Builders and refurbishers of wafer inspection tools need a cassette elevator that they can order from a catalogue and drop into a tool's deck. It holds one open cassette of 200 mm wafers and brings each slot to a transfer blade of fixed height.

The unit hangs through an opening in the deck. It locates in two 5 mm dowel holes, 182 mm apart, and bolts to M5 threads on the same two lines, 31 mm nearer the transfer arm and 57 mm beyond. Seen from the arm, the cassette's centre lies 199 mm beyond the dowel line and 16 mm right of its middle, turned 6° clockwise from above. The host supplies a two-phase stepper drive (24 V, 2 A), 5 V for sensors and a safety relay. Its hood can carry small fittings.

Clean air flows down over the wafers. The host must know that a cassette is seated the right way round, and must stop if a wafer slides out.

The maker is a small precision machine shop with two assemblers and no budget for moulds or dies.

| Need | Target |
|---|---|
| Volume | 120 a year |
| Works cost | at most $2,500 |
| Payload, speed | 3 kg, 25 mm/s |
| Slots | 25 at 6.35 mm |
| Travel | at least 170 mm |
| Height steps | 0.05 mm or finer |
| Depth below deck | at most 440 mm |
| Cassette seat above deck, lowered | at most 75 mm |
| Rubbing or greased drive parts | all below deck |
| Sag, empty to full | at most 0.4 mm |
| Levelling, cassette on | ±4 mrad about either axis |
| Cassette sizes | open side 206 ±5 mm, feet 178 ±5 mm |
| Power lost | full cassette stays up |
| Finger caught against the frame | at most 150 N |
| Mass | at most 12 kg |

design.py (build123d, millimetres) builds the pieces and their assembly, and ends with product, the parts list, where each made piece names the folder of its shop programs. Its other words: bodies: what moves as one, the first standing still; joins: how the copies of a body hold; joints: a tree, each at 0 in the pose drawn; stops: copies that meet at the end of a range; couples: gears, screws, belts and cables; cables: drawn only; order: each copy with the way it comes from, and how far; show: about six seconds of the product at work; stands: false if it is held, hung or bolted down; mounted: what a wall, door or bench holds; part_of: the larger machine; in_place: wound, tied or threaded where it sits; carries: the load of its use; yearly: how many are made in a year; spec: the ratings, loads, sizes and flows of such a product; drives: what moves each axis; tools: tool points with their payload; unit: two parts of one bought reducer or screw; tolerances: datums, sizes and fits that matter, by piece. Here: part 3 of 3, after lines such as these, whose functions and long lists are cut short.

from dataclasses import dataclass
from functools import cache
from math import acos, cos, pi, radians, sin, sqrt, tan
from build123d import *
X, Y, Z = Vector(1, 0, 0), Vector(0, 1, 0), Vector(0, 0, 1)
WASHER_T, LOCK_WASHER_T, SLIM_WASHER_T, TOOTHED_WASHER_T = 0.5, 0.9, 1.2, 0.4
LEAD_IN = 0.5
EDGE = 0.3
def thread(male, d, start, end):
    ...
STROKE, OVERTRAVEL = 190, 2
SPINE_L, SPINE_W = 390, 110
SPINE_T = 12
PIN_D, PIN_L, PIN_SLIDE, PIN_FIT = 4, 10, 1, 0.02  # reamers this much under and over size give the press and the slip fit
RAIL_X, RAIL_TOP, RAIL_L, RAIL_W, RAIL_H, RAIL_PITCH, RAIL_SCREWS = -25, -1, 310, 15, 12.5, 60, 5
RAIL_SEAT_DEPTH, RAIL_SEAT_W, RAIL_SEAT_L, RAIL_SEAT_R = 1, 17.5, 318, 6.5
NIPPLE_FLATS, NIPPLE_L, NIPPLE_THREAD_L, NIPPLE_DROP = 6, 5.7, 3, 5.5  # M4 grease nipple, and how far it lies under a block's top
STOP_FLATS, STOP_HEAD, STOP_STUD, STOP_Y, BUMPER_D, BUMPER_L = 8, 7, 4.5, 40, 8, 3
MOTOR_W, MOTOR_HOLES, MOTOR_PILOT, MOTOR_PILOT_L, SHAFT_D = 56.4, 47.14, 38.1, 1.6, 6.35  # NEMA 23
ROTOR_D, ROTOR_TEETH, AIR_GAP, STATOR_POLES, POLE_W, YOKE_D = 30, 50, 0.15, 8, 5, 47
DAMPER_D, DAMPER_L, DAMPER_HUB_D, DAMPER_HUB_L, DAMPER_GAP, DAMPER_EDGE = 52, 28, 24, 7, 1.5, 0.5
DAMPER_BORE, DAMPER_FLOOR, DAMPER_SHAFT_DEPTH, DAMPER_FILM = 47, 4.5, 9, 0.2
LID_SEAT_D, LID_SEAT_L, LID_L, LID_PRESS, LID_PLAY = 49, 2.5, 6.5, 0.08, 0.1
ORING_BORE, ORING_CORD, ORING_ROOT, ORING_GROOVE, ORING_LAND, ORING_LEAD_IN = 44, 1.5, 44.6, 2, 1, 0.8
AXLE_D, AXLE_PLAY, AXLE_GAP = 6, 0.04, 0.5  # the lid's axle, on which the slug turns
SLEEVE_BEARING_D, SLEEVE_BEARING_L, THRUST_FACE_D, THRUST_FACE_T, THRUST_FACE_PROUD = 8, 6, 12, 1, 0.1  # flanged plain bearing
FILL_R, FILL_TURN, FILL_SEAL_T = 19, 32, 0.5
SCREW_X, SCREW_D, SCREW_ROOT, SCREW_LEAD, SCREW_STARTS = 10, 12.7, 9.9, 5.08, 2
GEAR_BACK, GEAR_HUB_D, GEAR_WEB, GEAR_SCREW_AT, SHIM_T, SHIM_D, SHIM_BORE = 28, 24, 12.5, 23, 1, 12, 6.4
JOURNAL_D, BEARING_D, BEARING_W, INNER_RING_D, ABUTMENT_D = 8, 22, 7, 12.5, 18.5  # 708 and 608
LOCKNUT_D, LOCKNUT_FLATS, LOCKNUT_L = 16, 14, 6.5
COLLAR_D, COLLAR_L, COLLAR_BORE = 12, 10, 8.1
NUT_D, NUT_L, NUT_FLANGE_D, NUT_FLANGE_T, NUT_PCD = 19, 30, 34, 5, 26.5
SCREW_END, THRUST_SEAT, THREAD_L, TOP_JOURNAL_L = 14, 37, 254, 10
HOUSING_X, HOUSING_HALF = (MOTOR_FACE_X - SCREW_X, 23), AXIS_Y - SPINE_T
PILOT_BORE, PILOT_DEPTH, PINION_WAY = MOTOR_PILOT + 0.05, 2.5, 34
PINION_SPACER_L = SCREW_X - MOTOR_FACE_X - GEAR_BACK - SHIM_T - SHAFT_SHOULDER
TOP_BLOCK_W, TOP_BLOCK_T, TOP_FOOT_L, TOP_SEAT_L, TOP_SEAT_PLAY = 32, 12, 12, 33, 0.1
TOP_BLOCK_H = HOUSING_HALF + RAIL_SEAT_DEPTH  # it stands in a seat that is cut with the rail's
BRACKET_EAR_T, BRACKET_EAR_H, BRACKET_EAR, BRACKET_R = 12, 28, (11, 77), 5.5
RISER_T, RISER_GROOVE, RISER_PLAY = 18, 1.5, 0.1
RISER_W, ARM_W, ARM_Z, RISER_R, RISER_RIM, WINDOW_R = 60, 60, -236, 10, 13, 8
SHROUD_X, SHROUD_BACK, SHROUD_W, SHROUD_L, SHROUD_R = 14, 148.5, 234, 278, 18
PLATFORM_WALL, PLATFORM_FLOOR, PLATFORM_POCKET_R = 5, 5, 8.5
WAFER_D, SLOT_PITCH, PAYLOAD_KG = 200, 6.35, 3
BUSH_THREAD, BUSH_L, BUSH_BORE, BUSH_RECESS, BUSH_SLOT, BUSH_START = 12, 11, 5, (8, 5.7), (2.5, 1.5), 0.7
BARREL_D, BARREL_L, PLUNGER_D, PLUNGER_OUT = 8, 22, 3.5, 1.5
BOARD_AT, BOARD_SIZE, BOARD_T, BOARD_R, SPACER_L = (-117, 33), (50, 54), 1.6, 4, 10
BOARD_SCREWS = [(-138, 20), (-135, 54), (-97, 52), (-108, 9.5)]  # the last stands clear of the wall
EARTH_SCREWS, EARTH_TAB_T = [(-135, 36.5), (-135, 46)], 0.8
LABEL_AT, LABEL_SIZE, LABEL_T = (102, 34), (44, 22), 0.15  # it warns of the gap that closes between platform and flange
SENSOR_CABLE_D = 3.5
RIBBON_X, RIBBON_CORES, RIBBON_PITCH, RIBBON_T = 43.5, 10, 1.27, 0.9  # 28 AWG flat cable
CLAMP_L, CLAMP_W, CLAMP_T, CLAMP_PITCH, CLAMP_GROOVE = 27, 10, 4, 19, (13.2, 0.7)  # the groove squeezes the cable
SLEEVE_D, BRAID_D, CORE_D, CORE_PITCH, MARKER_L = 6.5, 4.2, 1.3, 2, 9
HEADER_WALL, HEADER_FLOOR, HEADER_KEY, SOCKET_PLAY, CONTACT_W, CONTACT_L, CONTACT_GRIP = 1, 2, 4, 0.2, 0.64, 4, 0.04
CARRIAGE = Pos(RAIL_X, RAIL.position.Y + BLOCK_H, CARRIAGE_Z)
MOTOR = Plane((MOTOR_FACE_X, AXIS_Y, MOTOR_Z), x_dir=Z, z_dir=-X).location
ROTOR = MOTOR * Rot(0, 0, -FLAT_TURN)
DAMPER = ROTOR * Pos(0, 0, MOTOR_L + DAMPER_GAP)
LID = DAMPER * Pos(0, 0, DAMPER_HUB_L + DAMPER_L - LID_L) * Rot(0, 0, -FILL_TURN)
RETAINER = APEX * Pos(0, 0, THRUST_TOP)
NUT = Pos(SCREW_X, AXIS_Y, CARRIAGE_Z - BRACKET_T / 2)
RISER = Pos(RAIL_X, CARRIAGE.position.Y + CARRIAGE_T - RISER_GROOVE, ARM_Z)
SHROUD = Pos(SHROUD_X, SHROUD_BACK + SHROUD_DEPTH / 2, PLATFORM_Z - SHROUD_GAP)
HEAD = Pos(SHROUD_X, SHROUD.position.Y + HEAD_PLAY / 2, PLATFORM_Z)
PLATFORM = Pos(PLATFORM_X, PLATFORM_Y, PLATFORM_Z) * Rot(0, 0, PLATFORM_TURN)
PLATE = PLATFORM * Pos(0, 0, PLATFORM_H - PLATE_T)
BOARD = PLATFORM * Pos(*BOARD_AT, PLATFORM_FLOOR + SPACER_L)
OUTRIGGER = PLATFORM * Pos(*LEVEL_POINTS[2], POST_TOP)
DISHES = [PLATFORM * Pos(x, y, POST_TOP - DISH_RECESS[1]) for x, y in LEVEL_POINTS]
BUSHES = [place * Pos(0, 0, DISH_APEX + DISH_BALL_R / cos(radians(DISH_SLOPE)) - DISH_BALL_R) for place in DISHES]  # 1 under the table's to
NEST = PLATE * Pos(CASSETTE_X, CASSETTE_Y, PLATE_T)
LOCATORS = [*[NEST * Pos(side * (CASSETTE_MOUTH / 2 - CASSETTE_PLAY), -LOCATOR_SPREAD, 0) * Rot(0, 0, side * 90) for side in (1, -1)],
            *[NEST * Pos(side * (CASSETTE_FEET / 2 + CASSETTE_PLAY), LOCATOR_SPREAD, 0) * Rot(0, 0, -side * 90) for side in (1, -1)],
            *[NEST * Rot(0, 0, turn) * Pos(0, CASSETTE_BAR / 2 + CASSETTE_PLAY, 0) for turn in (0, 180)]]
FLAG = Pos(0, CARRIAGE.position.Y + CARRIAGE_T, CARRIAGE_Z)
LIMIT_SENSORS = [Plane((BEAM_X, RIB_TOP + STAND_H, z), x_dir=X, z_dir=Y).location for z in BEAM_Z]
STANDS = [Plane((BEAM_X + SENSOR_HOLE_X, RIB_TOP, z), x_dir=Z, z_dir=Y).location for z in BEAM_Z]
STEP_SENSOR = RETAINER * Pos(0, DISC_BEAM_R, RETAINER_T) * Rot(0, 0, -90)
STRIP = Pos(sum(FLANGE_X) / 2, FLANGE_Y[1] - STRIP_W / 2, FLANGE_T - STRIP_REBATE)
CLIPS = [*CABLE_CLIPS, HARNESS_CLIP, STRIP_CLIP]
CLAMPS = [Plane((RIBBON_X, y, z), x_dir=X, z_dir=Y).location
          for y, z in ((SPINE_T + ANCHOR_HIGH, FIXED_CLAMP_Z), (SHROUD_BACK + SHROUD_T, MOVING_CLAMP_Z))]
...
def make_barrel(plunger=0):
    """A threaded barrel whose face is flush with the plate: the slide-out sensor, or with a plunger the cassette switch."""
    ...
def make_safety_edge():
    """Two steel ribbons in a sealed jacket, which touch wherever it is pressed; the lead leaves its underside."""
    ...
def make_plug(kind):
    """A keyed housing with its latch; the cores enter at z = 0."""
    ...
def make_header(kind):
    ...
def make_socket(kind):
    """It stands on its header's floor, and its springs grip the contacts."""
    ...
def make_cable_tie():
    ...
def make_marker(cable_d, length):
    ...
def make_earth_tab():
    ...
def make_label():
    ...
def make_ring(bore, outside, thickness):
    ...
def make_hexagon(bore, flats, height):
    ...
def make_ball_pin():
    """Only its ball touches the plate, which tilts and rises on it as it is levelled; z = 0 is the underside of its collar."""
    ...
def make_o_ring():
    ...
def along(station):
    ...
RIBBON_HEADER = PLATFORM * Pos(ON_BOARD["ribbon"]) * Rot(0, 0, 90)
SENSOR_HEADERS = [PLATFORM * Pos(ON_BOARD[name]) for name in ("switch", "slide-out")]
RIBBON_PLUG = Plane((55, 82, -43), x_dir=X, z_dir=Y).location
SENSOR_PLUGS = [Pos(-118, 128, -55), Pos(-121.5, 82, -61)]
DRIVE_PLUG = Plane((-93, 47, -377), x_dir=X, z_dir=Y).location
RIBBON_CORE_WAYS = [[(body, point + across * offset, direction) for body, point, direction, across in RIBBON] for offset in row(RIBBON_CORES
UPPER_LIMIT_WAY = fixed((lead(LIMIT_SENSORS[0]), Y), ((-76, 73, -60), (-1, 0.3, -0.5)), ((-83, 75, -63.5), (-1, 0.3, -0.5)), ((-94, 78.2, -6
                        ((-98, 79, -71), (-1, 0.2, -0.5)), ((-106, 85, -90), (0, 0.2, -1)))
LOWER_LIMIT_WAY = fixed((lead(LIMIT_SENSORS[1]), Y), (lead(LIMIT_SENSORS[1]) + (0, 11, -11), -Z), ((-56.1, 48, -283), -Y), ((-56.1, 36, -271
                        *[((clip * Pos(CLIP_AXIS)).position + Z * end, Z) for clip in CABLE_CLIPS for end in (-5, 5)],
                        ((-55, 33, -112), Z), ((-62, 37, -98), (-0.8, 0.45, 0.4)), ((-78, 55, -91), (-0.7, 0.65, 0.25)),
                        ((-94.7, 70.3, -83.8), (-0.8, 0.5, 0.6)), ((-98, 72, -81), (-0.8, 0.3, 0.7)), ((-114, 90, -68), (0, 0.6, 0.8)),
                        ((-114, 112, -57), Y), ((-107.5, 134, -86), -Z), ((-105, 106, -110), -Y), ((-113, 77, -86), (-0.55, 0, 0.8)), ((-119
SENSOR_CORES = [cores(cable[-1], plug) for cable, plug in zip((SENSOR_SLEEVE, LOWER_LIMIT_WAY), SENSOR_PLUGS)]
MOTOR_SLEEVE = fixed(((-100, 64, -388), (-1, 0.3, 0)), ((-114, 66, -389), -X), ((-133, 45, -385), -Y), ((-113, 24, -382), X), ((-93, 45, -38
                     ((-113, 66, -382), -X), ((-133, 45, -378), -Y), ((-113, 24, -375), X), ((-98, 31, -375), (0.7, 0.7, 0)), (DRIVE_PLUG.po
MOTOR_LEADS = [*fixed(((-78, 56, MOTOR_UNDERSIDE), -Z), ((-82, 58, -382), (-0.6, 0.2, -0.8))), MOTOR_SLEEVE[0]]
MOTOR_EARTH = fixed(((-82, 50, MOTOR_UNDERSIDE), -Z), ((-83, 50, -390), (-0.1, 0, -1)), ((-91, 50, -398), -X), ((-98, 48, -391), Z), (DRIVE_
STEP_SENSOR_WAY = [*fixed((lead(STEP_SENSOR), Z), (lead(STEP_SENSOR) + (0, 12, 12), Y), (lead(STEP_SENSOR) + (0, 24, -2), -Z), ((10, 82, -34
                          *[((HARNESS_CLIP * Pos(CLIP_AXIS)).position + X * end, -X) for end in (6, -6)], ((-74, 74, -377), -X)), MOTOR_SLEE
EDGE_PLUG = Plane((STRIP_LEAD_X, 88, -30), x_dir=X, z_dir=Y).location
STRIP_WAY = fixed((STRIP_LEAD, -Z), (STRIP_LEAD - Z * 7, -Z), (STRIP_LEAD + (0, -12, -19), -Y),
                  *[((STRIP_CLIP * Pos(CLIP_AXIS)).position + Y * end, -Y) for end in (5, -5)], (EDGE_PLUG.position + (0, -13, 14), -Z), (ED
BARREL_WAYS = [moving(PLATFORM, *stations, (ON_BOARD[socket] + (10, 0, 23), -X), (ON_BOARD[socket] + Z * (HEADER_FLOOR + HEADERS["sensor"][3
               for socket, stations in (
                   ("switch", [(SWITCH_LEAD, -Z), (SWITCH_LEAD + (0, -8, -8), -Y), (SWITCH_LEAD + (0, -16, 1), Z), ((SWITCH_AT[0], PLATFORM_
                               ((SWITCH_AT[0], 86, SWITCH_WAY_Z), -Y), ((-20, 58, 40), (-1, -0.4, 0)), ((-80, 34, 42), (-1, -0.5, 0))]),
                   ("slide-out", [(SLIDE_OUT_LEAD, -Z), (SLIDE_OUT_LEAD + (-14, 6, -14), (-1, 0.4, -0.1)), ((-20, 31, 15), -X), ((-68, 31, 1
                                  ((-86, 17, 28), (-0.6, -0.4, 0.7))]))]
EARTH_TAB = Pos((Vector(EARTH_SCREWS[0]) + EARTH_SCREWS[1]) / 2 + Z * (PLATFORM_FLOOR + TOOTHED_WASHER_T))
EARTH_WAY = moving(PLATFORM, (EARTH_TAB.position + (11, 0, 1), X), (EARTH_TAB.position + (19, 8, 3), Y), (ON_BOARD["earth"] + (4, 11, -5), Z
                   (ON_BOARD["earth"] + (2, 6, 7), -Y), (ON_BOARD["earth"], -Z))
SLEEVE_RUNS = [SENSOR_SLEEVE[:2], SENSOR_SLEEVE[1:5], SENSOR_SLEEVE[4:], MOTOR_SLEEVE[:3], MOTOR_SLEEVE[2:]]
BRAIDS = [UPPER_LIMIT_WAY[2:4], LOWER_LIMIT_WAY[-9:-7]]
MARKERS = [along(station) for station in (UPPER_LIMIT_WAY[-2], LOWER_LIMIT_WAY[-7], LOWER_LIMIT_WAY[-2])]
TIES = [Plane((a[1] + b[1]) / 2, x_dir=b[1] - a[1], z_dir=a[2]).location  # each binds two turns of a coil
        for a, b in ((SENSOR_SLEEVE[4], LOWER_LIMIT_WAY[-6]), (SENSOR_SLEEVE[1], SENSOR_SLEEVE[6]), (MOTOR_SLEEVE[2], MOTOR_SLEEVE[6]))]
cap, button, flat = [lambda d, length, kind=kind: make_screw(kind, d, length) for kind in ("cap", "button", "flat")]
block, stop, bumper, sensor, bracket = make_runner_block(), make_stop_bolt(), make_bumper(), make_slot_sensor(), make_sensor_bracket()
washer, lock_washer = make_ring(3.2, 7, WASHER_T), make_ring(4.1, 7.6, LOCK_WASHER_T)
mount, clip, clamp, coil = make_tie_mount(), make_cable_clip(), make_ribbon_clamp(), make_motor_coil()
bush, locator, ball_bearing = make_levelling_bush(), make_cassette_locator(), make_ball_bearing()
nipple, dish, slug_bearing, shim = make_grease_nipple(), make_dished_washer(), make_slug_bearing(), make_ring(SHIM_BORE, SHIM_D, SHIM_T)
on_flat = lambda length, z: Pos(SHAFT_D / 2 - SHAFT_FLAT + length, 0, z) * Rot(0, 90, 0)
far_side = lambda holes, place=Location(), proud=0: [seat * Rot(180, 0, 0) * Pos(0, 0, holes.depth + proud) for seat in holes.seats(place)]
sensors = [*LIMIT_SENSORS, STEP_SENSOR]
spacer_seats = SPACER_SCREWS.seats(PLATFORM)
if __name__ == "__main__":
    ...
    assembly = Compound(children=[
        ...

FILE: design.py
        *[SLUG * end * Pos(0, 0, -SLUG_RECESS[1]) * slug_bearing for end in (Rot(180, 0, 0), Pos(0, 0, SLUG_L))],  # Slug bearing
        LID * make_damper_lid(),  # Damper lid-1
        LID * Pos(0, 0, ORING_LAND + ORING_GROOVE / 2) * make_o_ring(),  # Damper O-ring-1
        FILL_HOLE.seats(LID)[0] * make_ring(3.2, 6, FILL_SEAL_T),  # Fill washer-1
        FILL_HOLE.seats(LID, FILL_SEAL_T)[0] * button(3, 6),  # Fill screw-1
        DAMPER * on_flat(20, DAMPER_HUB_L / 2) * cap(2.5, 20),  # Damper screw-1
        *[place * bracket for place in STANDS],  # Sensor bracket
        *[seat * washer for place in STANDS for seat in STAND_SCREWS.seats(place)],  # Bracket washer
        *[seat * button(3, 8) for place in STANDS for seat in STAND_SCREWS.seats(place, WASHER_T)],  # Bracket screw
        *[place * sensor for place in LIMIT_SENSORS],  # Limit sensor
        STEP_SENSOR * sensor,  # Step sensor-1
        *[seat * button(3, 8) for place in sensors for seat in SENSOR_HOLES.seats(place)],  # Sensor screw
        STRIP * make_safety_edge(),  # Safety edge-1
        *[place * clip for place in CLIPS],  # Cable clip
        *[CLIP_HOLE.seats(place)[0] * button(3, 6) for place in CLIPS],  # Clip screw
        NUT * make_lead_nut(),  # Lead nut-1
        NUT * make_nut_bracket(),  # Nut bracket-1
        *[seat * cap(3, 16) for seat in NUT_SCREWS.seats(NUT)],  # Nut screw
        *[seat * lock_washer for seat in BRACKET_SCREWS.seats(NUT)],  # Nut bracket washer
        *[seat * cap(4, 20) for seat in BRACKET_SCREWS.seats(NUT, LOCK_WASHER_T)],  # Nut bracket screw
        CARRIAGE * make_carriage(),  # Carriage-1
        *[seat * make_ring(4.1, 7, SLIM_WASHER_T) for seat in far_side(CARRIAGE_SCREWS, CARRIAGE)],  # Carriage washer
        *[seat * cap(4, 16) for seat in far_side(CARRIAGE_SCREWS, CARRIAGE, SLIM_WASHER_T)],  # Carriage screw
        FLAG * make_limit_flag(),  # Limit flag-1
        *[seat * button(3, 6) for seat in FLAG_HOLES.seats(FLAG)],  # Flag screw
        RISER * make_riser(),  # Riser-1
        HEAD * make_riser_head(),  # Riser head-1
        *[seat * flat(5, 20) for seat in ARM_SCREWS.seats(CARRIAGE) + HEAD_SCREWS.seats(HEAD)],  # Riser screw
        SHROUD * make_shroud(),  # Shroud-1
        *[seat * button(4, 8) for seat in SHROUD_SCREWS.seats(SHROUD)],  # Shroud screw
        *[seat * button(3, 10) for seat in SHROUD_BOLTS.seats(SHROUD)],  # Clamp bolt
        *[seat * make_hexagon(3, 5.5, 2.4) for seat in CLAMP_HOLES.seats(CLAMPS[1], WASHER_T)],  # Clamp nut
        PLATFORM * make_platform_housing(),  # Platform housing-1
        *[seat * cap(5, 12) for seat in far_side(PLATFORM_SCREWS, PLATFORM)],  # Platform screw
        *[seat * flat(2.5, 8) for seat in spacer_seats[:2] + spacer_seats[3:]],  # Floor screw
        spacer_seats[2] * flat(2.5, 8),  # Black floor screw-1
        *[PLATFORM * Pos(x, y, PLATFORM_FLOOR) * make_hexagon(2.5, 5, SPACER_L) for x, y in BOARD_SCREWS],  # Board spacer
        *[seat * flat(2.5, 10) for seat in EARTH_STUDS.seats(PLATFORM)],  # Earth screw
        *[PLATFORM * Pos(x, y, PLATFORM_FLOOR) * make_ring(2.7, 5.5, TOOTHED_WASHER_T) for x, y in EARTH_SCREWS],  # Earth washer
        PLATFORM * EARTH_TAB * make_earth_tab(),  # Earth tab-1
        *[PLATFORM * Pos(x, y, EARTH_TAB.position.Z + EARTH_TAB_T) * make_hexagon(2.5, 5, 2) for x, y in EARTH_SCREWS],  # Earth nut
        BOARD * make_platform_board(),  # Platform board-1
        *[seat * button(2.5, 6) for seat in BOARD_HOLES.seats(BOARD)],  # Board screw
        OUTRIGGER * make_outrigger(),  # Outrigger-1
        *[seat * cap(5, 25) for seat in OUTRIGGER_SCREWS.seats(OUTRIGGER)],  # Outrigger screw
        *[seat * make_ball_pin() for seat in TABLE_PINS.seats(PLATFORM)],  # Table pin
        *[place * dish for place in DISHES],  # Dished washer
        PLATE * make_platform_plate(),  # Platform plate-1
        *[place * bush for place in BUSHES],  # Levelling bush
        *[place * Pos(0, 0, BUSH_L - BUSH_RECESS[1]) * cap(4, 14) for place in BUSHES],  # Lock screw
        *[place * locator for place in LOCATORS],  # Cassette locator
        *[seat * washer for place in LOCATORS for seat in LOCATOR_HOLES.seats(place)],  # Locator washer
        *[seat * cap(3, 10) for place in LOCATORS for seat in LOCATOR_HOLES.seats(place, WASHER_T)],  # Locator screw
        BARREL_THREADS.seats(PLATE)[0] * make_barrel(PLUNGER_OUT),  # Cassette switch-1
        BARREL_THREADS.seats(PLATE)[1] * make_barrel(),  # Slide-out sensor-1
        *[seat * make_hexagon(BARREL_D, 13, 4) for seat in far_side(BARREL_THREADS, PLATE)],  # Barrel nut
        PLATFORM * Pos(LABEL_AT[0], 0, LABEL_AT[1]) * make_label(),  # Warning label-1
        RIBBON_HEADER * make_header("ribbon"),  # Ribbon header-1
        *[place * make_header("sensor") for place in SENSOR_HEADERS],  # Sensor header
        RIBBON_HEADER * Pos(0, 0, HEADER_FLOOR) * make_socket("ribbon"),  # Ribbon socket-1
        *[place * Pos(0, 0, HEADER_FLOOR) * make_socket("sensor") for place in SENSOR_HEADERS],  # Sensor socket
        RIBBON_PLUG * make_plug("ribbon"),  # Ribbon plug-1
        DRIVE_PLUG * make_plug("drive"),  # Drive plug-1
        EDGE_PLUG * make_plug("edge"),  # Edge plug-1
        *[place * make_plug("sensor") for place in SENSOR_PLUGS],  # Sensor plug
        *[place * make_marker(SENSOR_CABLE_D, MARKER_L) for place in MARKERS],  # Cable marker
        along(MOTOR_SLEEVE[-2]) * make_marker(SLEEVE_D + 1, 1.5 * MARKER_L),  # Sleeve marker-1
        *[place * make_cable_tie() for place in TIES],  # Cable tie
    ])
    assembly.move(LYING)


# ---------------------------------------------------------------- the product
def at(*point):
    return list((LYING * Pos(*point)).position)


def way(direction):
    return [round(v, 6) for v in (LYING * Pos(direction)).position - LYING.position]


def copies(name, first, last=None):
    """copies("Pin", 2) is Pin-1 and Pin-2; copies("Pin", 3, 4) is Pin-3 and Pin-4."""
    return [f"{name}-{k}" for k in (range(first, last + 1) if last else range(1, first + 1))]


def made(name, material, finish, *holes):
    return {name: {"folder": name.lower().replace(" ", "_"), "material": material, "finish": finish,
                   "threads": [t for g in holes if g.kind == "tapped" for t in g.threads()]}}


def bought(name, *pieces, **more):
    return {piece: {"bought": name, **more} for piece in pieces}


def put(names, source=None, travel=30):
    return {"put": [names] if isinstance(names, str) else names, **({"from": way(source), "travel": travel} if source else {})}


def group(name, *steps):
    return {"group": name, "steps": list(steps)}


def cable(d, finish, stations):
    return {"d": d, "finish": finish, "through": [[body, at(point), way(direction.normalized())] for body, point, direction in stations]}


def limits(datums, *features):
    return {"general": "ISO 2768-mK", "datums": [list(point) for point in datums], "features": list(features)}


def fit(point, band, **more):
    return {"at": list(point), "size": band, **more}


def plane(point, band):
    return {"at": list(point), "place": band}


def out_of(place):
    return (place * Pos(X)).position - place.position


ALUMINIUM, SHEET, STAINLESS, STAINLESS_SHEET = "aluminium 6061-T6", "aluminium 5052-H32", "stainless steel 303", "stainless steel 304"
ACETAL, BRASS = "acetal (POM)", "brass C360"
CHROMATE, DARK_CHROMATE, BLACK, BRIGHT = "#cdcdb0 aluminium", "#b9a866 aluminium", "#2b2c33 anodised aluminium", "stainless steel"
STEPPER = "hybrid stepper motor NEMA 23, double shaft with a shoulder in front, 1.8 deg, 24 V 2 A, 0.9 N m"
GUIDE = "profile rail guide size 15, 310 mm, with two short blocks, light preload"
SCREW_SET = "lead screw 12.7 x 5.08 lead, two starts, with self-lubricating anti-backlash nut, M3 inserts in its flange"
STOP_BOLT = "stop bolt M3 with a bonded urethane cap 8 x 3, Shore A 90"
THRUST_BEARING = "angular contact ball bearing 708, 8 x 22 x 7"

MOTOR_COPIES = ["Motor front cap-1", "Motor stator-1", *copies("Motor coil", STATOR_POLES), "Motor rear cap-1", *copies("Motor bearing", 2), "Motor rotor-1"]
DAMPER_COPIES = ["Damper case-1", "Damper lid-1", "Damper O-ring-1", "Fill washer-1", "Fill screw-1", "Damper screw-1"]
HEADER_COPIES, SOCKET_COPIES = ["Ribbon header-1", *copies("Sensor header", 2)], ["Ribbon socket-1", *copies("Sensor socket", 2)]
SHROUD_SCREW_COPIES = copies("Shroud screw", len(SHROUD_SCREWS.at))
LIFT_COPIES = [
    "Carriage-1", "Lead nut-1", "Nut bracket-1", *copies("Nut screw", 3), *copies("Nut bracket washer", 4), *copies("Nut bracket screw", 4),
    "Limit flag-1", *copies("Flag screw", 2), "Riser-1", *copies("Riser screw", 8), *copies("Runner block", 2), *copies("Grease nipple", 2),
    *copies("Carriage washer", 4), *copies("Carriage screw", 4), "Riser head-1",
    *copies("Pin", 5, 8), "Shroud-1", *SHROUD_SCREW_COPIES, *copies("Clamp bolt", 2), "Ribbon clamp-2", *copies("Clamp washer", 3, 4),
    *copies("Clamp nut", 2), "Platform housing-1", *copies("Platform screw", 4), *copies("Floor screw", 3), "Black floor screw-1", *copies("Board spacer", 4),
    *copies("Earth screw", 2), *copies("Earth washer", 2), "Earth tab-1", *copies("Earth nut", 2), "Platform board-1", *copies("Board screw", 4),
    "Outrigger-1", *copies("Outrigger screw", 2), *copies("Table pin", 2), *copies("Dished washer", 3),
    "Platform plate-1", *copies("Levelling bush", 3), *copies("Lock screw", 3), *copies("Cassette locator", 6), *copies("Locator washer", 12),
    *copies("Locator screw", 12), "Cassette switch-1", "Slide-out sensor-1", *copies("Barrel nut", 2), "Warning label-1", *HEADER_COPIES, *SOCKET_COPIES]

# The motor's torque at 295 rpm and at rest, less the nut's drag, passes through gears and screw at their worst efficiency.
# At their best, 0.6, a stall gives 650 N, which the nut bracket's joint and the flange's are made for.
RUNNING_NM, HOLDING_NM, DRAG_NM, EFFICIENCY, SPEED = 0.5, 0.9, 0.03, 0.37, 25
RATED_N, PEAK_N = [round(2000 * pi * EFFICIENCY * (torque - DRAG_NM) / SCREW_LEAD) for torque in (RUNNING_NM, HOLDING_NM)]

product = {
    "name": "Wafer cassette elevator (wafer handling robot assembly)",
    "yearly": 120,
    "part_of": "wafer inspection tool",
    "stands": False,
    "mounted": ["Flange-1"],
    "pieces": {
        **made("Spine", ALUMINIUM, CHROMATE, *SPINE_HOLES),
        **made("Flange", ALUMINIUM, CHROMATE, *FLANGE_HOLES),
        **made("End plate", ALUMINIUM, DARK_CHROMATE, *END_HOLES),
        **made("Gear housing", ALUMINIUM, DARK_CHROMATE, *HOUSING_HOLES),
        **made("Bearing retainer", STAINLESS_SHEET, BRIGHT, *RETAINER_HOLES),
        **made("Gear cover", SHEET, CHROMATE, COVER_NIPPLE),
        **made("Top block", ALUMINIUM, DARK_CHROMATE),
        **made("Thrust collar", STAINLESS, BRIGHT),
        **made("Pinion spacer", STAINLESS, BRIGHT),
        **made("Slotted disc", STAINLESS_SHEET, BRIGHT),
        **made("Sensor bracket", ALUMINIUM, CHROMATE, STAND_THREADS),
        **made("Ribbon anchor", ALUMINIUM, CHROMATE, *ANCHOR_HOLES),
        **made("Ribbon clamp", ACETAL, "white plastic"),
        **made("Damper case", ALUMINIUM, "aluminium", DAMPER_THREAD),
        **made("Damper slug", BRASS, "brass"),
        **made("Damper lid", ALUMINIUM, "aluminium", FILL_HOLE),
        **made("Carriage", ALUMINIUM, CHROMATE, *CARRIAGE_HOLES),
        **made("Nut bracket", ALUMINIUM, CHROMATE),
        **made("Limit flag", STAINLESS_SHEET, BRIGHT),
        **made("Riser", ALUMINIUM, BLACK, *RISER_HOLES),
        **made("Riser head", ALUMINIUM, BLACK, *HEAD_HOLES),
        **made("Shroud", SHEET, "#1d1d20 paint"),
        **made("Platform housing", ALUMINIUM, BLACK, *PLATFORM_HOLES),
        **made("Outrigger", ALUMINIUM, BLACK, *OUTRIGGER_HOLES),
        **made("Platform plate", ALUMINIUM, BLACK, *PLATE_HOLES),
        **made("Cassette locator", ACETAL, "#d8d2c0 plastic"),  # of a grade that bleeds off static
        **made("Platform board", "FR4", "green plastic"),
        "Levelling bush": {"folder": "levelling_bush", "material": STAINLESS, "finish": BRIGHT, "threads": [thread(True, BUSH_THREAD, Z * BUSH_THREAD_START, Z * BUSH_L)]},
        **bought(STEPPER, "Motor front cap", material="aluminium", finish="#2a2c33 paint", grams=68),
        **bought(STEPPER, "Motor stator", material="steel", finish="#161618 paint", grams=300),
        **bought(STEPPER, "Motor coil", material="copper", finish="copper", grams=11),
        **bought(STEPPER, "Motor rear cap", material="aluminium", finish="#2a2c33 paint", grams=60),
        **bought(STEPPER, "Motor bearing", material="steel", finish="steel", grams=12),
        **bought(STEPPER, "Motor rotor", material="steel", finish="steel", grams=160),
        **bought("mitre gear, module 1.5, 20 teeth, bore 6.35", "Mitre gear", material="steel", finish="blackened steel", grams=50, threads=GEAR_THREAD.threads()),
        **bought(SCREW_SET, "Lead screw", material=STAINLESS, finish=BRIGHT, grams=225,  # its maker turns the ends to order
                 threads=[thread(True, JOURNAL_D, Z * (GEAR_BACK + SHIM_T), Z * (THRUST_SEAT + 1.5))]),
        **bought(SCREW_SET, "Lead nut", material=ACETAL, finish="black plastic", grams=14, threads=NUT_THREADS.threads()),
        **bought(GUIDE, "Rail", material="steel", finish="steel", grams=370),
        **bought(GUIDE, "Runner block", material="steel", finish="steel", grams=90, threads=BLOCK_THREADS.threads() + BLOCK_NIPPLE.threads()),
        **bought("grease nipple M4, for PFPE cleanroom grease", "Grease nipple", material="brass", finish="nickel", grams=1.2,
                 threads=[thread(True, 4, Z * 0, Z * -NIPPLE_THREAD_L)]),
        **bought("flanged plain bearing 6 x 8 x 6, filled PTFE", "Slug bearing", material="PTFE", finish="grey plastic", grams=0.4),
        **bought("dished washer DIN 6319 D 7.1", "Dished washer", material=STAINLESS, finish=BRIGHT, grams=1.4),
        **bought(THRUST_BEARING, "Thrust bearing outer ring", material="steel", finish="steel", grams=8),
        **bought(THRUST_BEARING, "Thrust bearing inner ring", material="steel", finish="steel", grams=4),
        **bought("BEARING 608", "Top bearing outer ring", "Top bearing inner ring"),
        **bought("bearing locknut M8x1, self-locking", "Locknut", material="steel", finish="blackened steel", grams=6,
                 threads=[thread(False, JOURNAL_D, Z * 0, Z * LOCKNUT_L)]),
        **bought("shim ring 6.4 x 12 x 1, chosen from 0.5 to 1.5 in steps of 0.05", "Gear shim", material="steel", finish="steel", grams=0.6),
        **bought(STOP_BOLT, "Stop bolt", material="steel", finish="zinc steel", grams=3.2, threads=[thread(True, 3, Z * 0, Z * -STOP_STUD)]),
        **bought(STOP_BOLT, "Bumper", material="rubber", finish="#c9902c plastic", grams=0.2),
        **bought("slot photomicrosensor 5 V 15 mA, with cable", "Limit sensor", "Step sensor", material="PBT-GF30", finish="black plastic", grams=3),
        **bought("plunger switch M8x1, 24 V 20 mA, with cable", "Cassette switch", material=STAINLESS, finish=BRIGHT, grams=7,
                 threads=[thread(True, BARREL_D, Z * 0, Z * -BARREL_L)]),
        **bought("through-beam photoelectric receiver M8x1, range 1 m, on when lit, 4.5 to 16 V 20 mA, with cable", "Slide-out sensor", material=STAINLESS, finish=BRIGHT, grams=6,
                 threads=[thread(True, BARREL_D, Z * 0, Z * -BARREL_L)]),
        **bought("pressure-sensing strip 220 x 18 x 3, self-adhesive, closes at 10 N, 8k2 end resistor, 24 V 10 mA, with cable", "Safety edge",
                 material="PVC", finish="black plastic", grams=22),
        **bought("nylon cable tie mount for an M4 countersunk screw", "Tie mount", material="PA6", finish="#f4f4ee plastic", grams=1),
        **bought("nylon P-clip 3.5", "Cable clip", material="PA6", finish="#f4f4ee plastic", grams=0.3),
        **bought("two-hole earth tab 4.8", "Earth tab", material="brass", finish="tin", grams=1),
        **bought("hexagon spacer M2.5 x 10", "Board spacer", material="brass", finish="nickel", grams=1.4, threads=[thread(False, 2.5, Z * 0, Z * SPACER_L)]),
        **bought("self-adhesive warning label 44 x 22", "Warning label", material="PVC", finish="#e8dc3c plastic", grams=0.2),
        **bought("IDC socket, 10 ways, keyed, with strain relief", "Ribbon socket", material="PBT-GF30", finish="grey plastic", grams=1),
        **bought("crimp housing XH, 3 ways, keyed", "Sensor socket", material="PA6", finish="white plastic", grams=0.3),
        **bought("IDC box header, 10 ways, keyed", "Ribbon header", material="PBT-GF30", finish="black plastic", grams=1.5),
        **bought("XH header, 3 ways, keyed", "Sensor header", material="PA6", finish="white plastic", grams=0.4),
        **bought("IDC plug, 10 ways, keyed, 1 A", "Ribbon plug", material="PBT-GF30", finish="black plastic", grams=2),
        **bought("latching plug, 8 ways, 5 A", "Drive plug", material="PA6", finish="black plastic", grams=2),
        **bought("latching plug, 3 ways, 3 A", "Sensor plug", material="PA6", finish="black plastic", grams=0.6),
        **bought("latching plug, 2 ways, 3 A", "Edge plug", material="PA6", finish="black plastic", grams=0.5),
        **bought("shrink-on cable marker 3.5", "Cable marker", material="PVC", finish="white plastic", grams=0.1),
        **bought("shrink-on cable marker 7.5", "Sleeve marker", material="PVC", finish="#b9bab6 plastic", grams=0.3),
        **bought("nylon cable tie 100 x 3", "Cable tie", material="PA6", finish="black plastic", grams=0.4),
        **bought("spring lock washer DIN 127 M4", "Lock washer", "Motor washer", "Nut bracket washer", material=STAINLESS_SHEET, finish=BRIGHT, grams=0.2),
        **bought("spring lock washer DIN 7980 M4", "Carriage washer", material=STAINLESS_SHEET, finish=BRIGHT, grams=0.2),
        **bought("toothed lock washer DIN 6798 M2.5", "Earth washer", material=STAINLESS_SHEET, finish=BRIGHT, grams=0.05),
        **bought("ISO2338 5x14", "Host dowel", finish=BRIGHT),
        **bought("ball-headed locating pin, hardened: ball 6 g6, collar, shank 4 m6 x 6", "Table pin", material="stainless steel 420", finish=BRIGHT, grams=1.6),
        **bought("ISO2338 4x10", "Pin", finish=BRIGHT),
        **bought("ISO10642 M5x20", "Frame screw", "Riser screw", finish=BRIGHT),
        **bought("ISO10642 M4x10", "Mount screw", finish=BRIGHT),
        **bought("ISO10642 M3x10", "Retainer screw", finish=BRIGHT),
        **bought("ISO10642 M2.5x10", "Earth screw", finish=BRIGHT),
        **bought("ISO10642 M2.5x8", "Floor screw", finish=BRIGHT),
        **bought("ISO10642 M2.5x8", "Black floor screw", finish="blackened steel"),
        **bought("ISO4762 M5x25", "Outrigger screw", finish=BRIGHT),
        **bought("ISO4762 M5x12", "Platform screw", finish=BRIGHT),
        **bought("ISO4762 M4x20", "Anchor screw", "Nut bracket screw", finish=BRIGHT),
        **bought("ISO4762 M4x16", "Carriage screw", finish=BRIGHT),
        **bought("ISO4762 M4x14", "Rail screw", "Foot screw", "Lock screw", finish=BRIGHT),
        **bought("ISO4762 M4x12", "Motor screw", finish=BRIGHT),
        **bought("ISO4762 M3x16", "Nut screw", finish=BRIGHT),
        **bought("ISO4762 M3x10", "Clamp screw", "Locator screw", finish=BRIGHT),
        **bought("ISO4762 M2.5x20", "Spare screw", "Damper screw", finish=BRIGHT),
        **bought("ISO7380 M4x8", "Shroud screw", finish=BRIGHT),
        **bought("ISO7380 M3x10", "Clamp bolt", finish=BRIGHT),
        **bought("ISO7380 M3x8", "Cover screw", "Bracket screw", "Sensor screw", finish=BRIGHT),
        **bought("ISO7380 M3x6", "Fill screw", "Clip screw", "Flag screw", finish=BRIGHT),
        **bought("ISO7380 M2.5x6", "Board screw", finish=BRIGHT),
        **bought("ISO4026 M4x8", "Set screw"),
        **bought("ISO7089 M3", "Bracket washer", "Locator washer", "Clamp washer", finish=BRIGHT),
        **bought("copper washer 3.2 x 6 x 0.5", "Fill washer", material="copper", finish="copper", grams=0.1),
        **bought("ISO4032 M3", "Clamp nut", finish=BRIGHT),
        **bought("ISO4032 M2.5", "Earth nut", "Spare nut", finish=BRIGHT),
        **bought("ISO4035 M8x1", "Barrel nut", finish=BRIGHT),
        **bought("DIN6799 6", "E-clip"),
        **bought("ORING 44x1.5", "Damper O-ring"),
    },
    "bodies": {
        "frame": ["Spine-1"],
        "lift": LIFT_COPIES,
        "screw": ["Lead screw-1", "Slotted disc-1", "Thrust collar-1", *copies("Thrust bearing inner ring", 2), "Top bearing inner ring-1", "E-clip-1",
                  "Locknut-1", "Gear shim-1", "Mitre gear-1", "Set screw-1"],
        "rotor": ["Motor rotor-1", "Pinion spacer-1", "Gear shim-2", "Mitre gear-2", "Set screw-2", *DAMPER_COPIES],
        "slug": ["Damper slug-1", *copies("Slug bearing", 2)],
    },
    "joins": [
        *[[dowel, "Flange-1", "press"] for dowel in copies("Host dowel", 2)],
        *[[pin, "Spine-1", "press"] for pin in copies("Pin", 4)],
        *[[pin, "Riser head-1", "press"] for pin in copies("Pin", 5, 6)],
        *[[pin, "Riser-1", "press"] for pin in copies("Pin", 7, 8)],
        *[[pin, "Platform housing-1", "press"] for pin in copies("Table pin", 2)],
        ["Damper lid-1", "Damper case-1", "press"],
        *[[bearing, "Damper slug-1", "press"] for bearing in copies("Slug bearing", 2)],
        *[[header, "Platform board-1", "solder"] for header in HEADER_COPIES],
        *[[socket, header, "press"] for socket, header in zip(SOCKET_COPIES, HEADER_COPIES)],  # plugged in by hand, and held by the contacts' springs
        ["Warning label-1", "Platform housing-1", "glue"],
        ["Safety edge-1", "Flange-1", "glue"],
        *[[f"Bumper-{k}", f"Stop bolt-{k}", "glue"] for k in (1, 2)],  # bonded by their maker
    ],
    "joints": [
        {"name": "lift", "type": "slide", "on": "frame", "moves": "lift", "at": at(CARRIAGE.position), "axis": way(Z), "range": [-OVERTRAVEL, STROKE + OVERTRAVEL]},
        {"name": "screw", "type": "hinge", "on": "frame", "moves": "screw", "at": at(RETAINER.position), "axis": way(Z)},
        {"name": "rotor", "type": "hinge", "on": "frame", "moves": "rotor", "at": at(MOTOR.position), "axis": way(-X)},
        {"name": "slug", "type": "hinge", "on": "rotor", "moves": "slug", "at": at(SLUG.position), "axis": way(-X)},  # only the oil drags it round
    ],

    "stops": [
        {"joint": "lift", "at": STROKE + OVERTRAVEL, "between": ["Carriage-1", "Bumper-1"]},
        {"joint": "lift", "at": -OVERTRAVEL, "between": ["Carriage-1", "Bumper-2"]},
    ],
    "couples": [
        {"follows": "screw", "drive": "lift", "ratio": -360 / SCREW_LEAD, "between": ["Lead screw-1", "Lead nut-1"], "unit": True},
        {"follows": "rotor", "drive": "screw", "ratio": -1, "between": ["Mitre gear-2", "Mitre gear-1"]},
    ],
    # Both bearings of the screw stand at one height over faces that are cut with the rail's seat, and the gears' axes meet.
    "tolerances": {
        "Spine": limits([(SCREW_X, SPINE_T, -SPINE_L / 2), (RAIL_X - RAIL_W / 2, SPINE_T - RAIL_SEAT_DEPTH / 2, -SPINE_L / 2)],
                        plane((RAIL_X, SPINE_T - RAIL_SEAT_DEPTH, -SPINE_L / 2), 0.03), plane((SCREW_X, SPINE_T - RAIL_SEAT_DEPTH, -TOP_SEAT_L / 2), 0.03),
                        *[plane((x, SPINE_T - RAIL_SEAT_DEPTH / 2, -TOP_SEAT_L / 2), 0.03) for x in about(TOP_BLOCK_W + TOP_SEAT_PLAY, SCREW_X)],
                        *[{"at": list(p - Y * 3), "d": SPINE_PINS.d, "position": 0.04} for p in SPINE_PINS.at]),
        "Gear housing": limits([(0, -HOUSING_HALF, 0), (0, BEARING_D / 2, THRUST_SEAT + BEARING_W), (HOUSING_X[0], 0, MOTOR_HOLES / 2)],
                               fit((0, BEARING_D / 2, THRUST_SEAT + BEARING_W), "H7", position=0.05, ra=0.8),
                               fit((HOUSING_X[0] + PILOT_DEPTH / 2, 0, PILOT_BORE / 2), "H7", position=0.05),
                               plane((0, (BEARING_D + ABUTMENT_D) / 4, THRUST_SEAT), 0.05), plane((HOUSING_X[0], 0, MOTOR_HOLES / 2), 0.05)),
        "Top block": limits([(0, -TOP_BLOCK_H, 0), (TOP_BLOCK_W / 2, -TOP_BLOCK_H / 2, 0)],
                            fit((0, BEARING_D / 2, 0), "H7", position=0.04, ra=0.8), plane((-TOP_BLOCK_W / 2, -TOP_BLOCK_H / 2, 0), 0.03)),
        # The pins hold the nut's seat square to the rail.
        "Riser": limits([(RISER_T / 2, ARM_W, ARM_W / 4), (0, 0, 0)], *[{"at": list(p - X * 3), "d": RISER_PINS.d, "position": 0.04} for p in RISER_PINS.at]),
        "Nut bracket": limits([(BRACKET_FACE, sum(BRACKET_EAR) / 2, BRACKET_EAR_H / 2), (0, -NUT_PCD / 2, 0)],
                              {"at": list(BRACKET_PINS[0] + X * 3), "d": PIN_D + PIN_FIT, "position": 0.04}),
        "Thrust collar": limits([(0, COLLAR_D / 2 - 1, 0)], plane((0, COLLAR_D / 2 - 1, COLLAR_L), 0.03)),
        "Pinion spacer": limits([(0, COLLAR_D / 2 - 1, 0)], plane((0, COLLAR_D / 2 - 1, PINION_SPACER_L), 0.03)),
        "Damper case": limits([(0, LID_SEAT_D / 2, DAMPER_END - LID_SEAT_L / 2), (0, LID_SEAT_D / 2 - EDGE, DAMPER_END - LID_SEAT_L)],
                              fit((0, LID_SEAT_D / 2, DAMPER_END - LID_SEAT_L / 2), "JS7"), fit((0, DAMPER_BORE / 2, DAMPER_END / 2), "H8", ra=0.8),
                              fit((0, SHAFT_D / 2, DAMPER_SHAFT_DEPTH / 2), "H7", position=0.05), plane((0, DAMPER_BORE / 4, CUP_FLOOR), 0.03)),
        "Damper lid": limits([(0, LID_SEAT_D / 2 - 2 * EDGE, LID_L - LID_SEAT_L), (0, (LID_SEAT_D + LID_PRESS) / 2, LID_L - LID_SEAT_L / 2)],
                             fit((0, (LID_SEAT_D + LID_PRESS) / 2, LID_L - LID_SEAT_L / 2), "js7"),
                             fit((0, (DAMPER_BORE - LID_PLAY) / 2, ORING_LAND + ORING_GROOVE + LEAD_IN), "h8"),
                             fit((0, ORING_ROOT / 2, ORING_LAND + ORING_GROOVE / 2), "h9", ra=0.8),
                             fit((0, (AXLE_D - AXLE_PLAY) / 2, -AXLE_L / 2), "h8", position=0.03, ra=0.8), plane((0, DAMPER_BORE / 4, 0), 0.03)),
        "Damper slug": limits([(0, SLUG_BORE / 2, SLUG_L / 2), (0, SLUG_D / 4, SLUG_L)],
                              fit((0, SLUG_BORE / 2, SLUG_L / 2), "H7"), fit((0, SLUG_D / 2, SLUG_L / 2), "h8", position=0.04), plane((0, SLUG_D / 4, 0), 0.03),
                              *[plane((0, THRUST_FACE_D / 2 - 1, z), 0.03) for z in (SLUG_RECESS[1], SLUG_L - SLUG_RECESS[1])]),
        "Ribbon clamp": limits([(CLAMP_L / 2 - 1, 0, 0)], plane((0, 0, CLAMP_GROOVE[1]), 0.05)),
    },
    # No brake: at its freest the loaded screw gives back 0.02 N m, and the motor's detent and the nut's drag hold three times that.
    "drives": [{"joint": "lift", "by": ["Motor stator-1", "Motor rotor-1"], "rated": RATED_N, "peak": PEAK_N, "speed": SPEED, "brake": False}],
    "tools": [{"on": "Platform plate-1", "at": at(NEST.position), "payload_kg": PAYLOAD_KG}],
    "carries": [{"on": ["Platform plate-1"], "newtons": round(PAYLOAD_KG * 9.81), "way": way(-Z)}],
    # The stepper drive, both supplies and the emergency stop, which cuts the 24 V, are in the host.
    # 24 V, 2 A a phase: host drive -> drive plug -> sleeve -> the motor's four leads; the blue wire bonds its frame.
    # The motor has its full current both ways: the loaded lift asks 0.24 N m going up and 0.13 going down, of 0.5.
    # 24 V, 3 mA: host's safety relay -> edge plug -> safety edge and its end resistor. Pressed, unplugged or broken, it cuts the way down
    # within 15 ms: the lift stands 1.3 mm after the touch, with about 100 N on a finger, and the host backs it up.
    # 5 V, 0.2 A: host -> drive plug -> step sensor; host -> sensor plugs -> limit sensors, which open at their limits.
    # 5 V, 0.1 A: host -> ribbon plug -> flat cable -> platform board -> cassette switch and slide-out sensor.
    # The slide-out sensor's lamp is in the host's hood: a wafer in the beam, dirt or a broken wire each stop the lift.
    # Earth: two cores of the flat cable -> board -> earth tab on the platform housing.
    # The free ends are coiled for shipping; in the host they are tied to the spine's mounts, which take the pull.
    "cables": [
        *[cable(RIBBON_T, "#5c5a2c plastic", core) for core in RIBBON_CORE_WAYS[:-1]], cable(RIBBON_T, "#9a9c96 plastic", RIBBON_CORE_WAYS[-1]),
        *[cable(SENSOR_CABLE_D, "#606168 plastic", stations) for stations in (UPPER_LIMIT_WAY, LOWER_LIMIT_WAY, STEP_SENSOR_WAY, STRIP_WAY)],
        *[cable(BRAID_D, "black rubber", stations) for stations in BRAIDS],
        *[cable(CORE_D, f"{colour} plastic", core) for three in SENSOR_CORES for colour, core in zip(("black", "white", "red"), three)],
        *[cable(SLEEVE_D, "black rubber", stations) for stations in SLEEVE_RUNS],
        cable(4, "black rubber", MOTOR_LEADS), cable(1.5, "#3a48b0 plastic", MOTOR_EARTH),
        *[cable(2.5, "#606168 plastic", stations) for stations in BARREL_WAYS], cable(1.5, "green plastic", EARTH_WAY),
    ],
    # Thread lock goes on the set screws, the damper screw, the stop bolts and all M3 screws.
    "order": [
        put("Spine-1"),
        put(copies("Pin", 2), Z), put(copies("Pin", 3, 4), Y),
        put("Rail-1", Y), put(copies("Rail screw", RAIL_SCREWS), Y),
        put("Runner block-2", Z, RAIL_L + 10), put("Runner block-1", Z, RAIL_L), put("Grease nipple-1", Z), put("Grease nipple-2", -Z),
        group("end plate", put("End plate-1"), put("Cable clip-4", Z), put("Clip screw-4", Z)),
        put("@end plate", -Z), put(copies("Frame screw", 7, 8), -Z),
        put("Ribbon anchor-1", Y), put(copies("Lock washer", 2), -Y), put(copies("Anchor screw", 2), -Y),
        put(copies("Cable clip", 3), Y), put(copies("Clip screw", 3), Y),
        group("screw",
              put("Lead screw-1"), put("Slotted disc-1", -Z, 60), put("Thrust collar-1", -Z, 60), put("Bearing retainer-1", -Z, 60),
              *[put([f"Thrust bearing outer ring-{k}", f"Thrust bearing inner ring-{k}"], -Z, 60) for k in (2, 1)], put("Locknut-1", -Z)),
        # Each shim is chosen with a depth gauge, so that its gear's back lies within 0.05 of the mounting distance from the other's axis.
        group("drive",
              put("Gear housing-1"), put(["Stop bolt-2", "Bumper-2"], Z), put("@screw", Z, 60), put(copies("Retainer screw", 4), Z),
              put("Step sensor-1", Y), put(copies("Sensor screw", 5, 6), Z), put("Lead nut-1", Z, THREAD_L + TOP_JOURNAL_L),
              # The housing stands upside down for these, so that the shim lies on its shoulder
              *[{"put": [name], "path": [way(-Z * 17), way(Y * 60)]} for name in ("Gear shim-1", "Mitre gear-1")], put("Set screw-1", Y, 40)),
        put("@drive", Y, 60), put(copies("Foot screw", 4), Y),
        group("riser", put("Riser-1"), put(copies("Pin", 7, 8), X), put("Nut bracket-1", X), put(copies("Nut bracket washer", 4), X), put(copies("Nut bracket screw", 4), X)),
        group("carriage", put("Carriage-1"), put("@riser", Y), put(copies("Riser screw", 4), -Y), put("Limit flag-1", Y), put(copies("Flag screw", 2), Y)),
        # The bracket passes down over the screw. The nut is screwed to it last, at the foot of the stroke, where the thrust bearings centre it, and from the open top.
        put("@carriage", Z, RAIL_L), put(copies("Carriage washer", 4), Y), put(copies("Carriage screw", 4), Y), put(copies("Nut screw", 3), Z),
        put(["Top bearing outer ring-1", "Top bearing inner ring-1"], Z), put("E-clip-1", -X), put("Top block-1", Z), put(copies("Foot screw", 5, 6), Y),
        group("flange", put("Flange-1"), put(copies("Host dowel", 2), -Z), put(["Stop bolt-1", "Bumper-1"], -Z),
              put("Safety edge-1", Z), put("Cable clip-5", -Z), put("Clip screw-5", -Z)),
        put("@flange", Z), put(copies("Frame screw", 6), Z),
        group("motor", put(MOTOR_COPIES), put("Pinion spacer-1", X), put("Gear shim-2", X), put("Mitre gear-2", X), put("Set screw-2", out_of(ROTOR))),
        # The backlash is checked at 0.10 to 0.22, and the teeth are packed with 3 g of PFPE cleanroom grease; gears and blocks get more each half year.
        put("@motor", -X, 50), put(copies("Motor washer", 4), -X, 60), put(copies("Motor screw", 4), -X, 60),
        put("Gear cover-1", Y), put(copies("Cover screw", 4), Y), put("Grease nipple-3", Y),
        group("damper lid", put("Damper lid-1"), put("Damper O-ring-1", X, 25)),
        group("slug", put("Damper slug-1"), put("Slug bearing-1", X), put("Slug bearing-2", -X)),
        # 1.2 ml of silicone oil of 3000 cSt is metered in under vacuum, and fills the film: 0.03 N m s, which suits the slug at 100 Hz.
        # Air is let into the rest before the screw closes it, as room for the warm oil; it is never topped up.
        group("damper", put("Damper case-1"), put("@slug", -X), put("@damper lid", -X), put("Fill washer-1", -X), put("Fill screw-1", -X)),
        put("@damper", -X), put("Damper screw-1", out_of(ROTOR)),
        *[group(f"limit {k}", put(f"Sensor bracket-{k}"), put(f"Limit sensor-{k}", Y), put(copies("Sensor screw", 2 * k - 1, 2 * k), Y)) for k in (1, 2)],
        put("@limit 1", -X), put("@limit 2", -X), put(copies("Bracket washer", 4), Y), put(copies("Bracket screw", 4), Y),
        put("Ribbon clamp-1", Y), put(copies("Clamp washer", 2), Y), put(copies("Clamp screw", 2), Y),
        group("shroud", put("Shroud-1"), put(copies("Clamp bolt", 2), -Y), put("Ribbon clamp-2", Y, 15), put(copies("Clamp washer", 3, 4), Y, 15),
              put(copies("Clamp nut", 2), Y, 15)),
        put("@shroud", Z, SHROUD_L + 10),
        group("head", put("Riser head-1"), put(copies("Pin", 5, 6), Z)),
        put("@head", Z), put(copies("Riser screw", 5, 8), Z), put(SHROUD_SCREW_COPIES, Y),
        group("board", put("Platform board-1"), put(HEADER_COPIES, Z)),
        group("platform",
              put("Platform housing-1"), put(copies("Table pin", 2), Z), put("Outrigger-1", Z), put(copies("Outrigger screw", 2), Z),
              put([*copies("Floor screw", 3), "Black floor screw-1", *copies("Earth screw", 2)], -Z),
              put(copies("Earth washer", 2), Z, 60), put("Earth tab-1", Z, 60),  # the washers' teeth bite through the anodising
              put([*copies("Earth nut", 2), *copies("Board spacer", 4)], Z, 60), put("@board", Z, 60), put(copies("Board screw", 4), Z, 60),
              put("Warning label-1", -Y)),
        put("@platform", Z), put(copies("Platform screw", 4), Z, 70),
        group("table",
              put("Platform plate-1"), put(copies("Levelling bush", 3), Z), put(copies("Cassette locator", 6), Z),
              put(copies("Locator washer", 12), Z), put(copies("Locator screw", 12), Z),
              put(["Cassette switch-1", "Slide-out sensor-1"], -Z), put(copies("Barrel nut", 2), -Z)),
        put(SOCKET_COPIES, Z, 40), put(copies("Dished washer", 3), Z),
        # The table rests on its bushes by its weight, and is levelled with the front two, which lie outside the wafers.
        put("@table", Z, 40), put(copies("Lock screw", 3), Z),
        put([*copies("Tie mount", 5), *copies("Spare nut", 2)], -Y), put([*copies("Mount screw", 5), *copies("Spare screw", 2)], -Y),
        {"put": [*copies("Cable marker", 3), "Sleeve marker-1"], "in_place": "threaded"},
        put(copies("Sensor plug", 2), Z, 15), put(["Drive plug-1", "Edge plug-1", "Ribbon plug-1"], Y), {"put": copies("Cable tie", 3), "in_place": "tied"},
    ],
    "show": [
        {"move": {"lift": STROKE}, "seconds": STROKE / SPEED, "steady": True},
        *[{"move": {"lift": STROKE - slot * SLOT_PITCH - dip}, "seconds": 0.4} for slot in (1, 2) for dip in (0, SLOT_PITCH / 2)],
    ],
    "spec": {
        "grams": 8400,
        "volts": 24,
        "mates": [["Motor front cap-1", "NEMA 23"]],
        "loads": [{"on": "Platform plate-1", "newtons": round(PAYLOAD_KG * 9.81), "way": way(-Z), "at": at(NEST.position)}],
    },
}
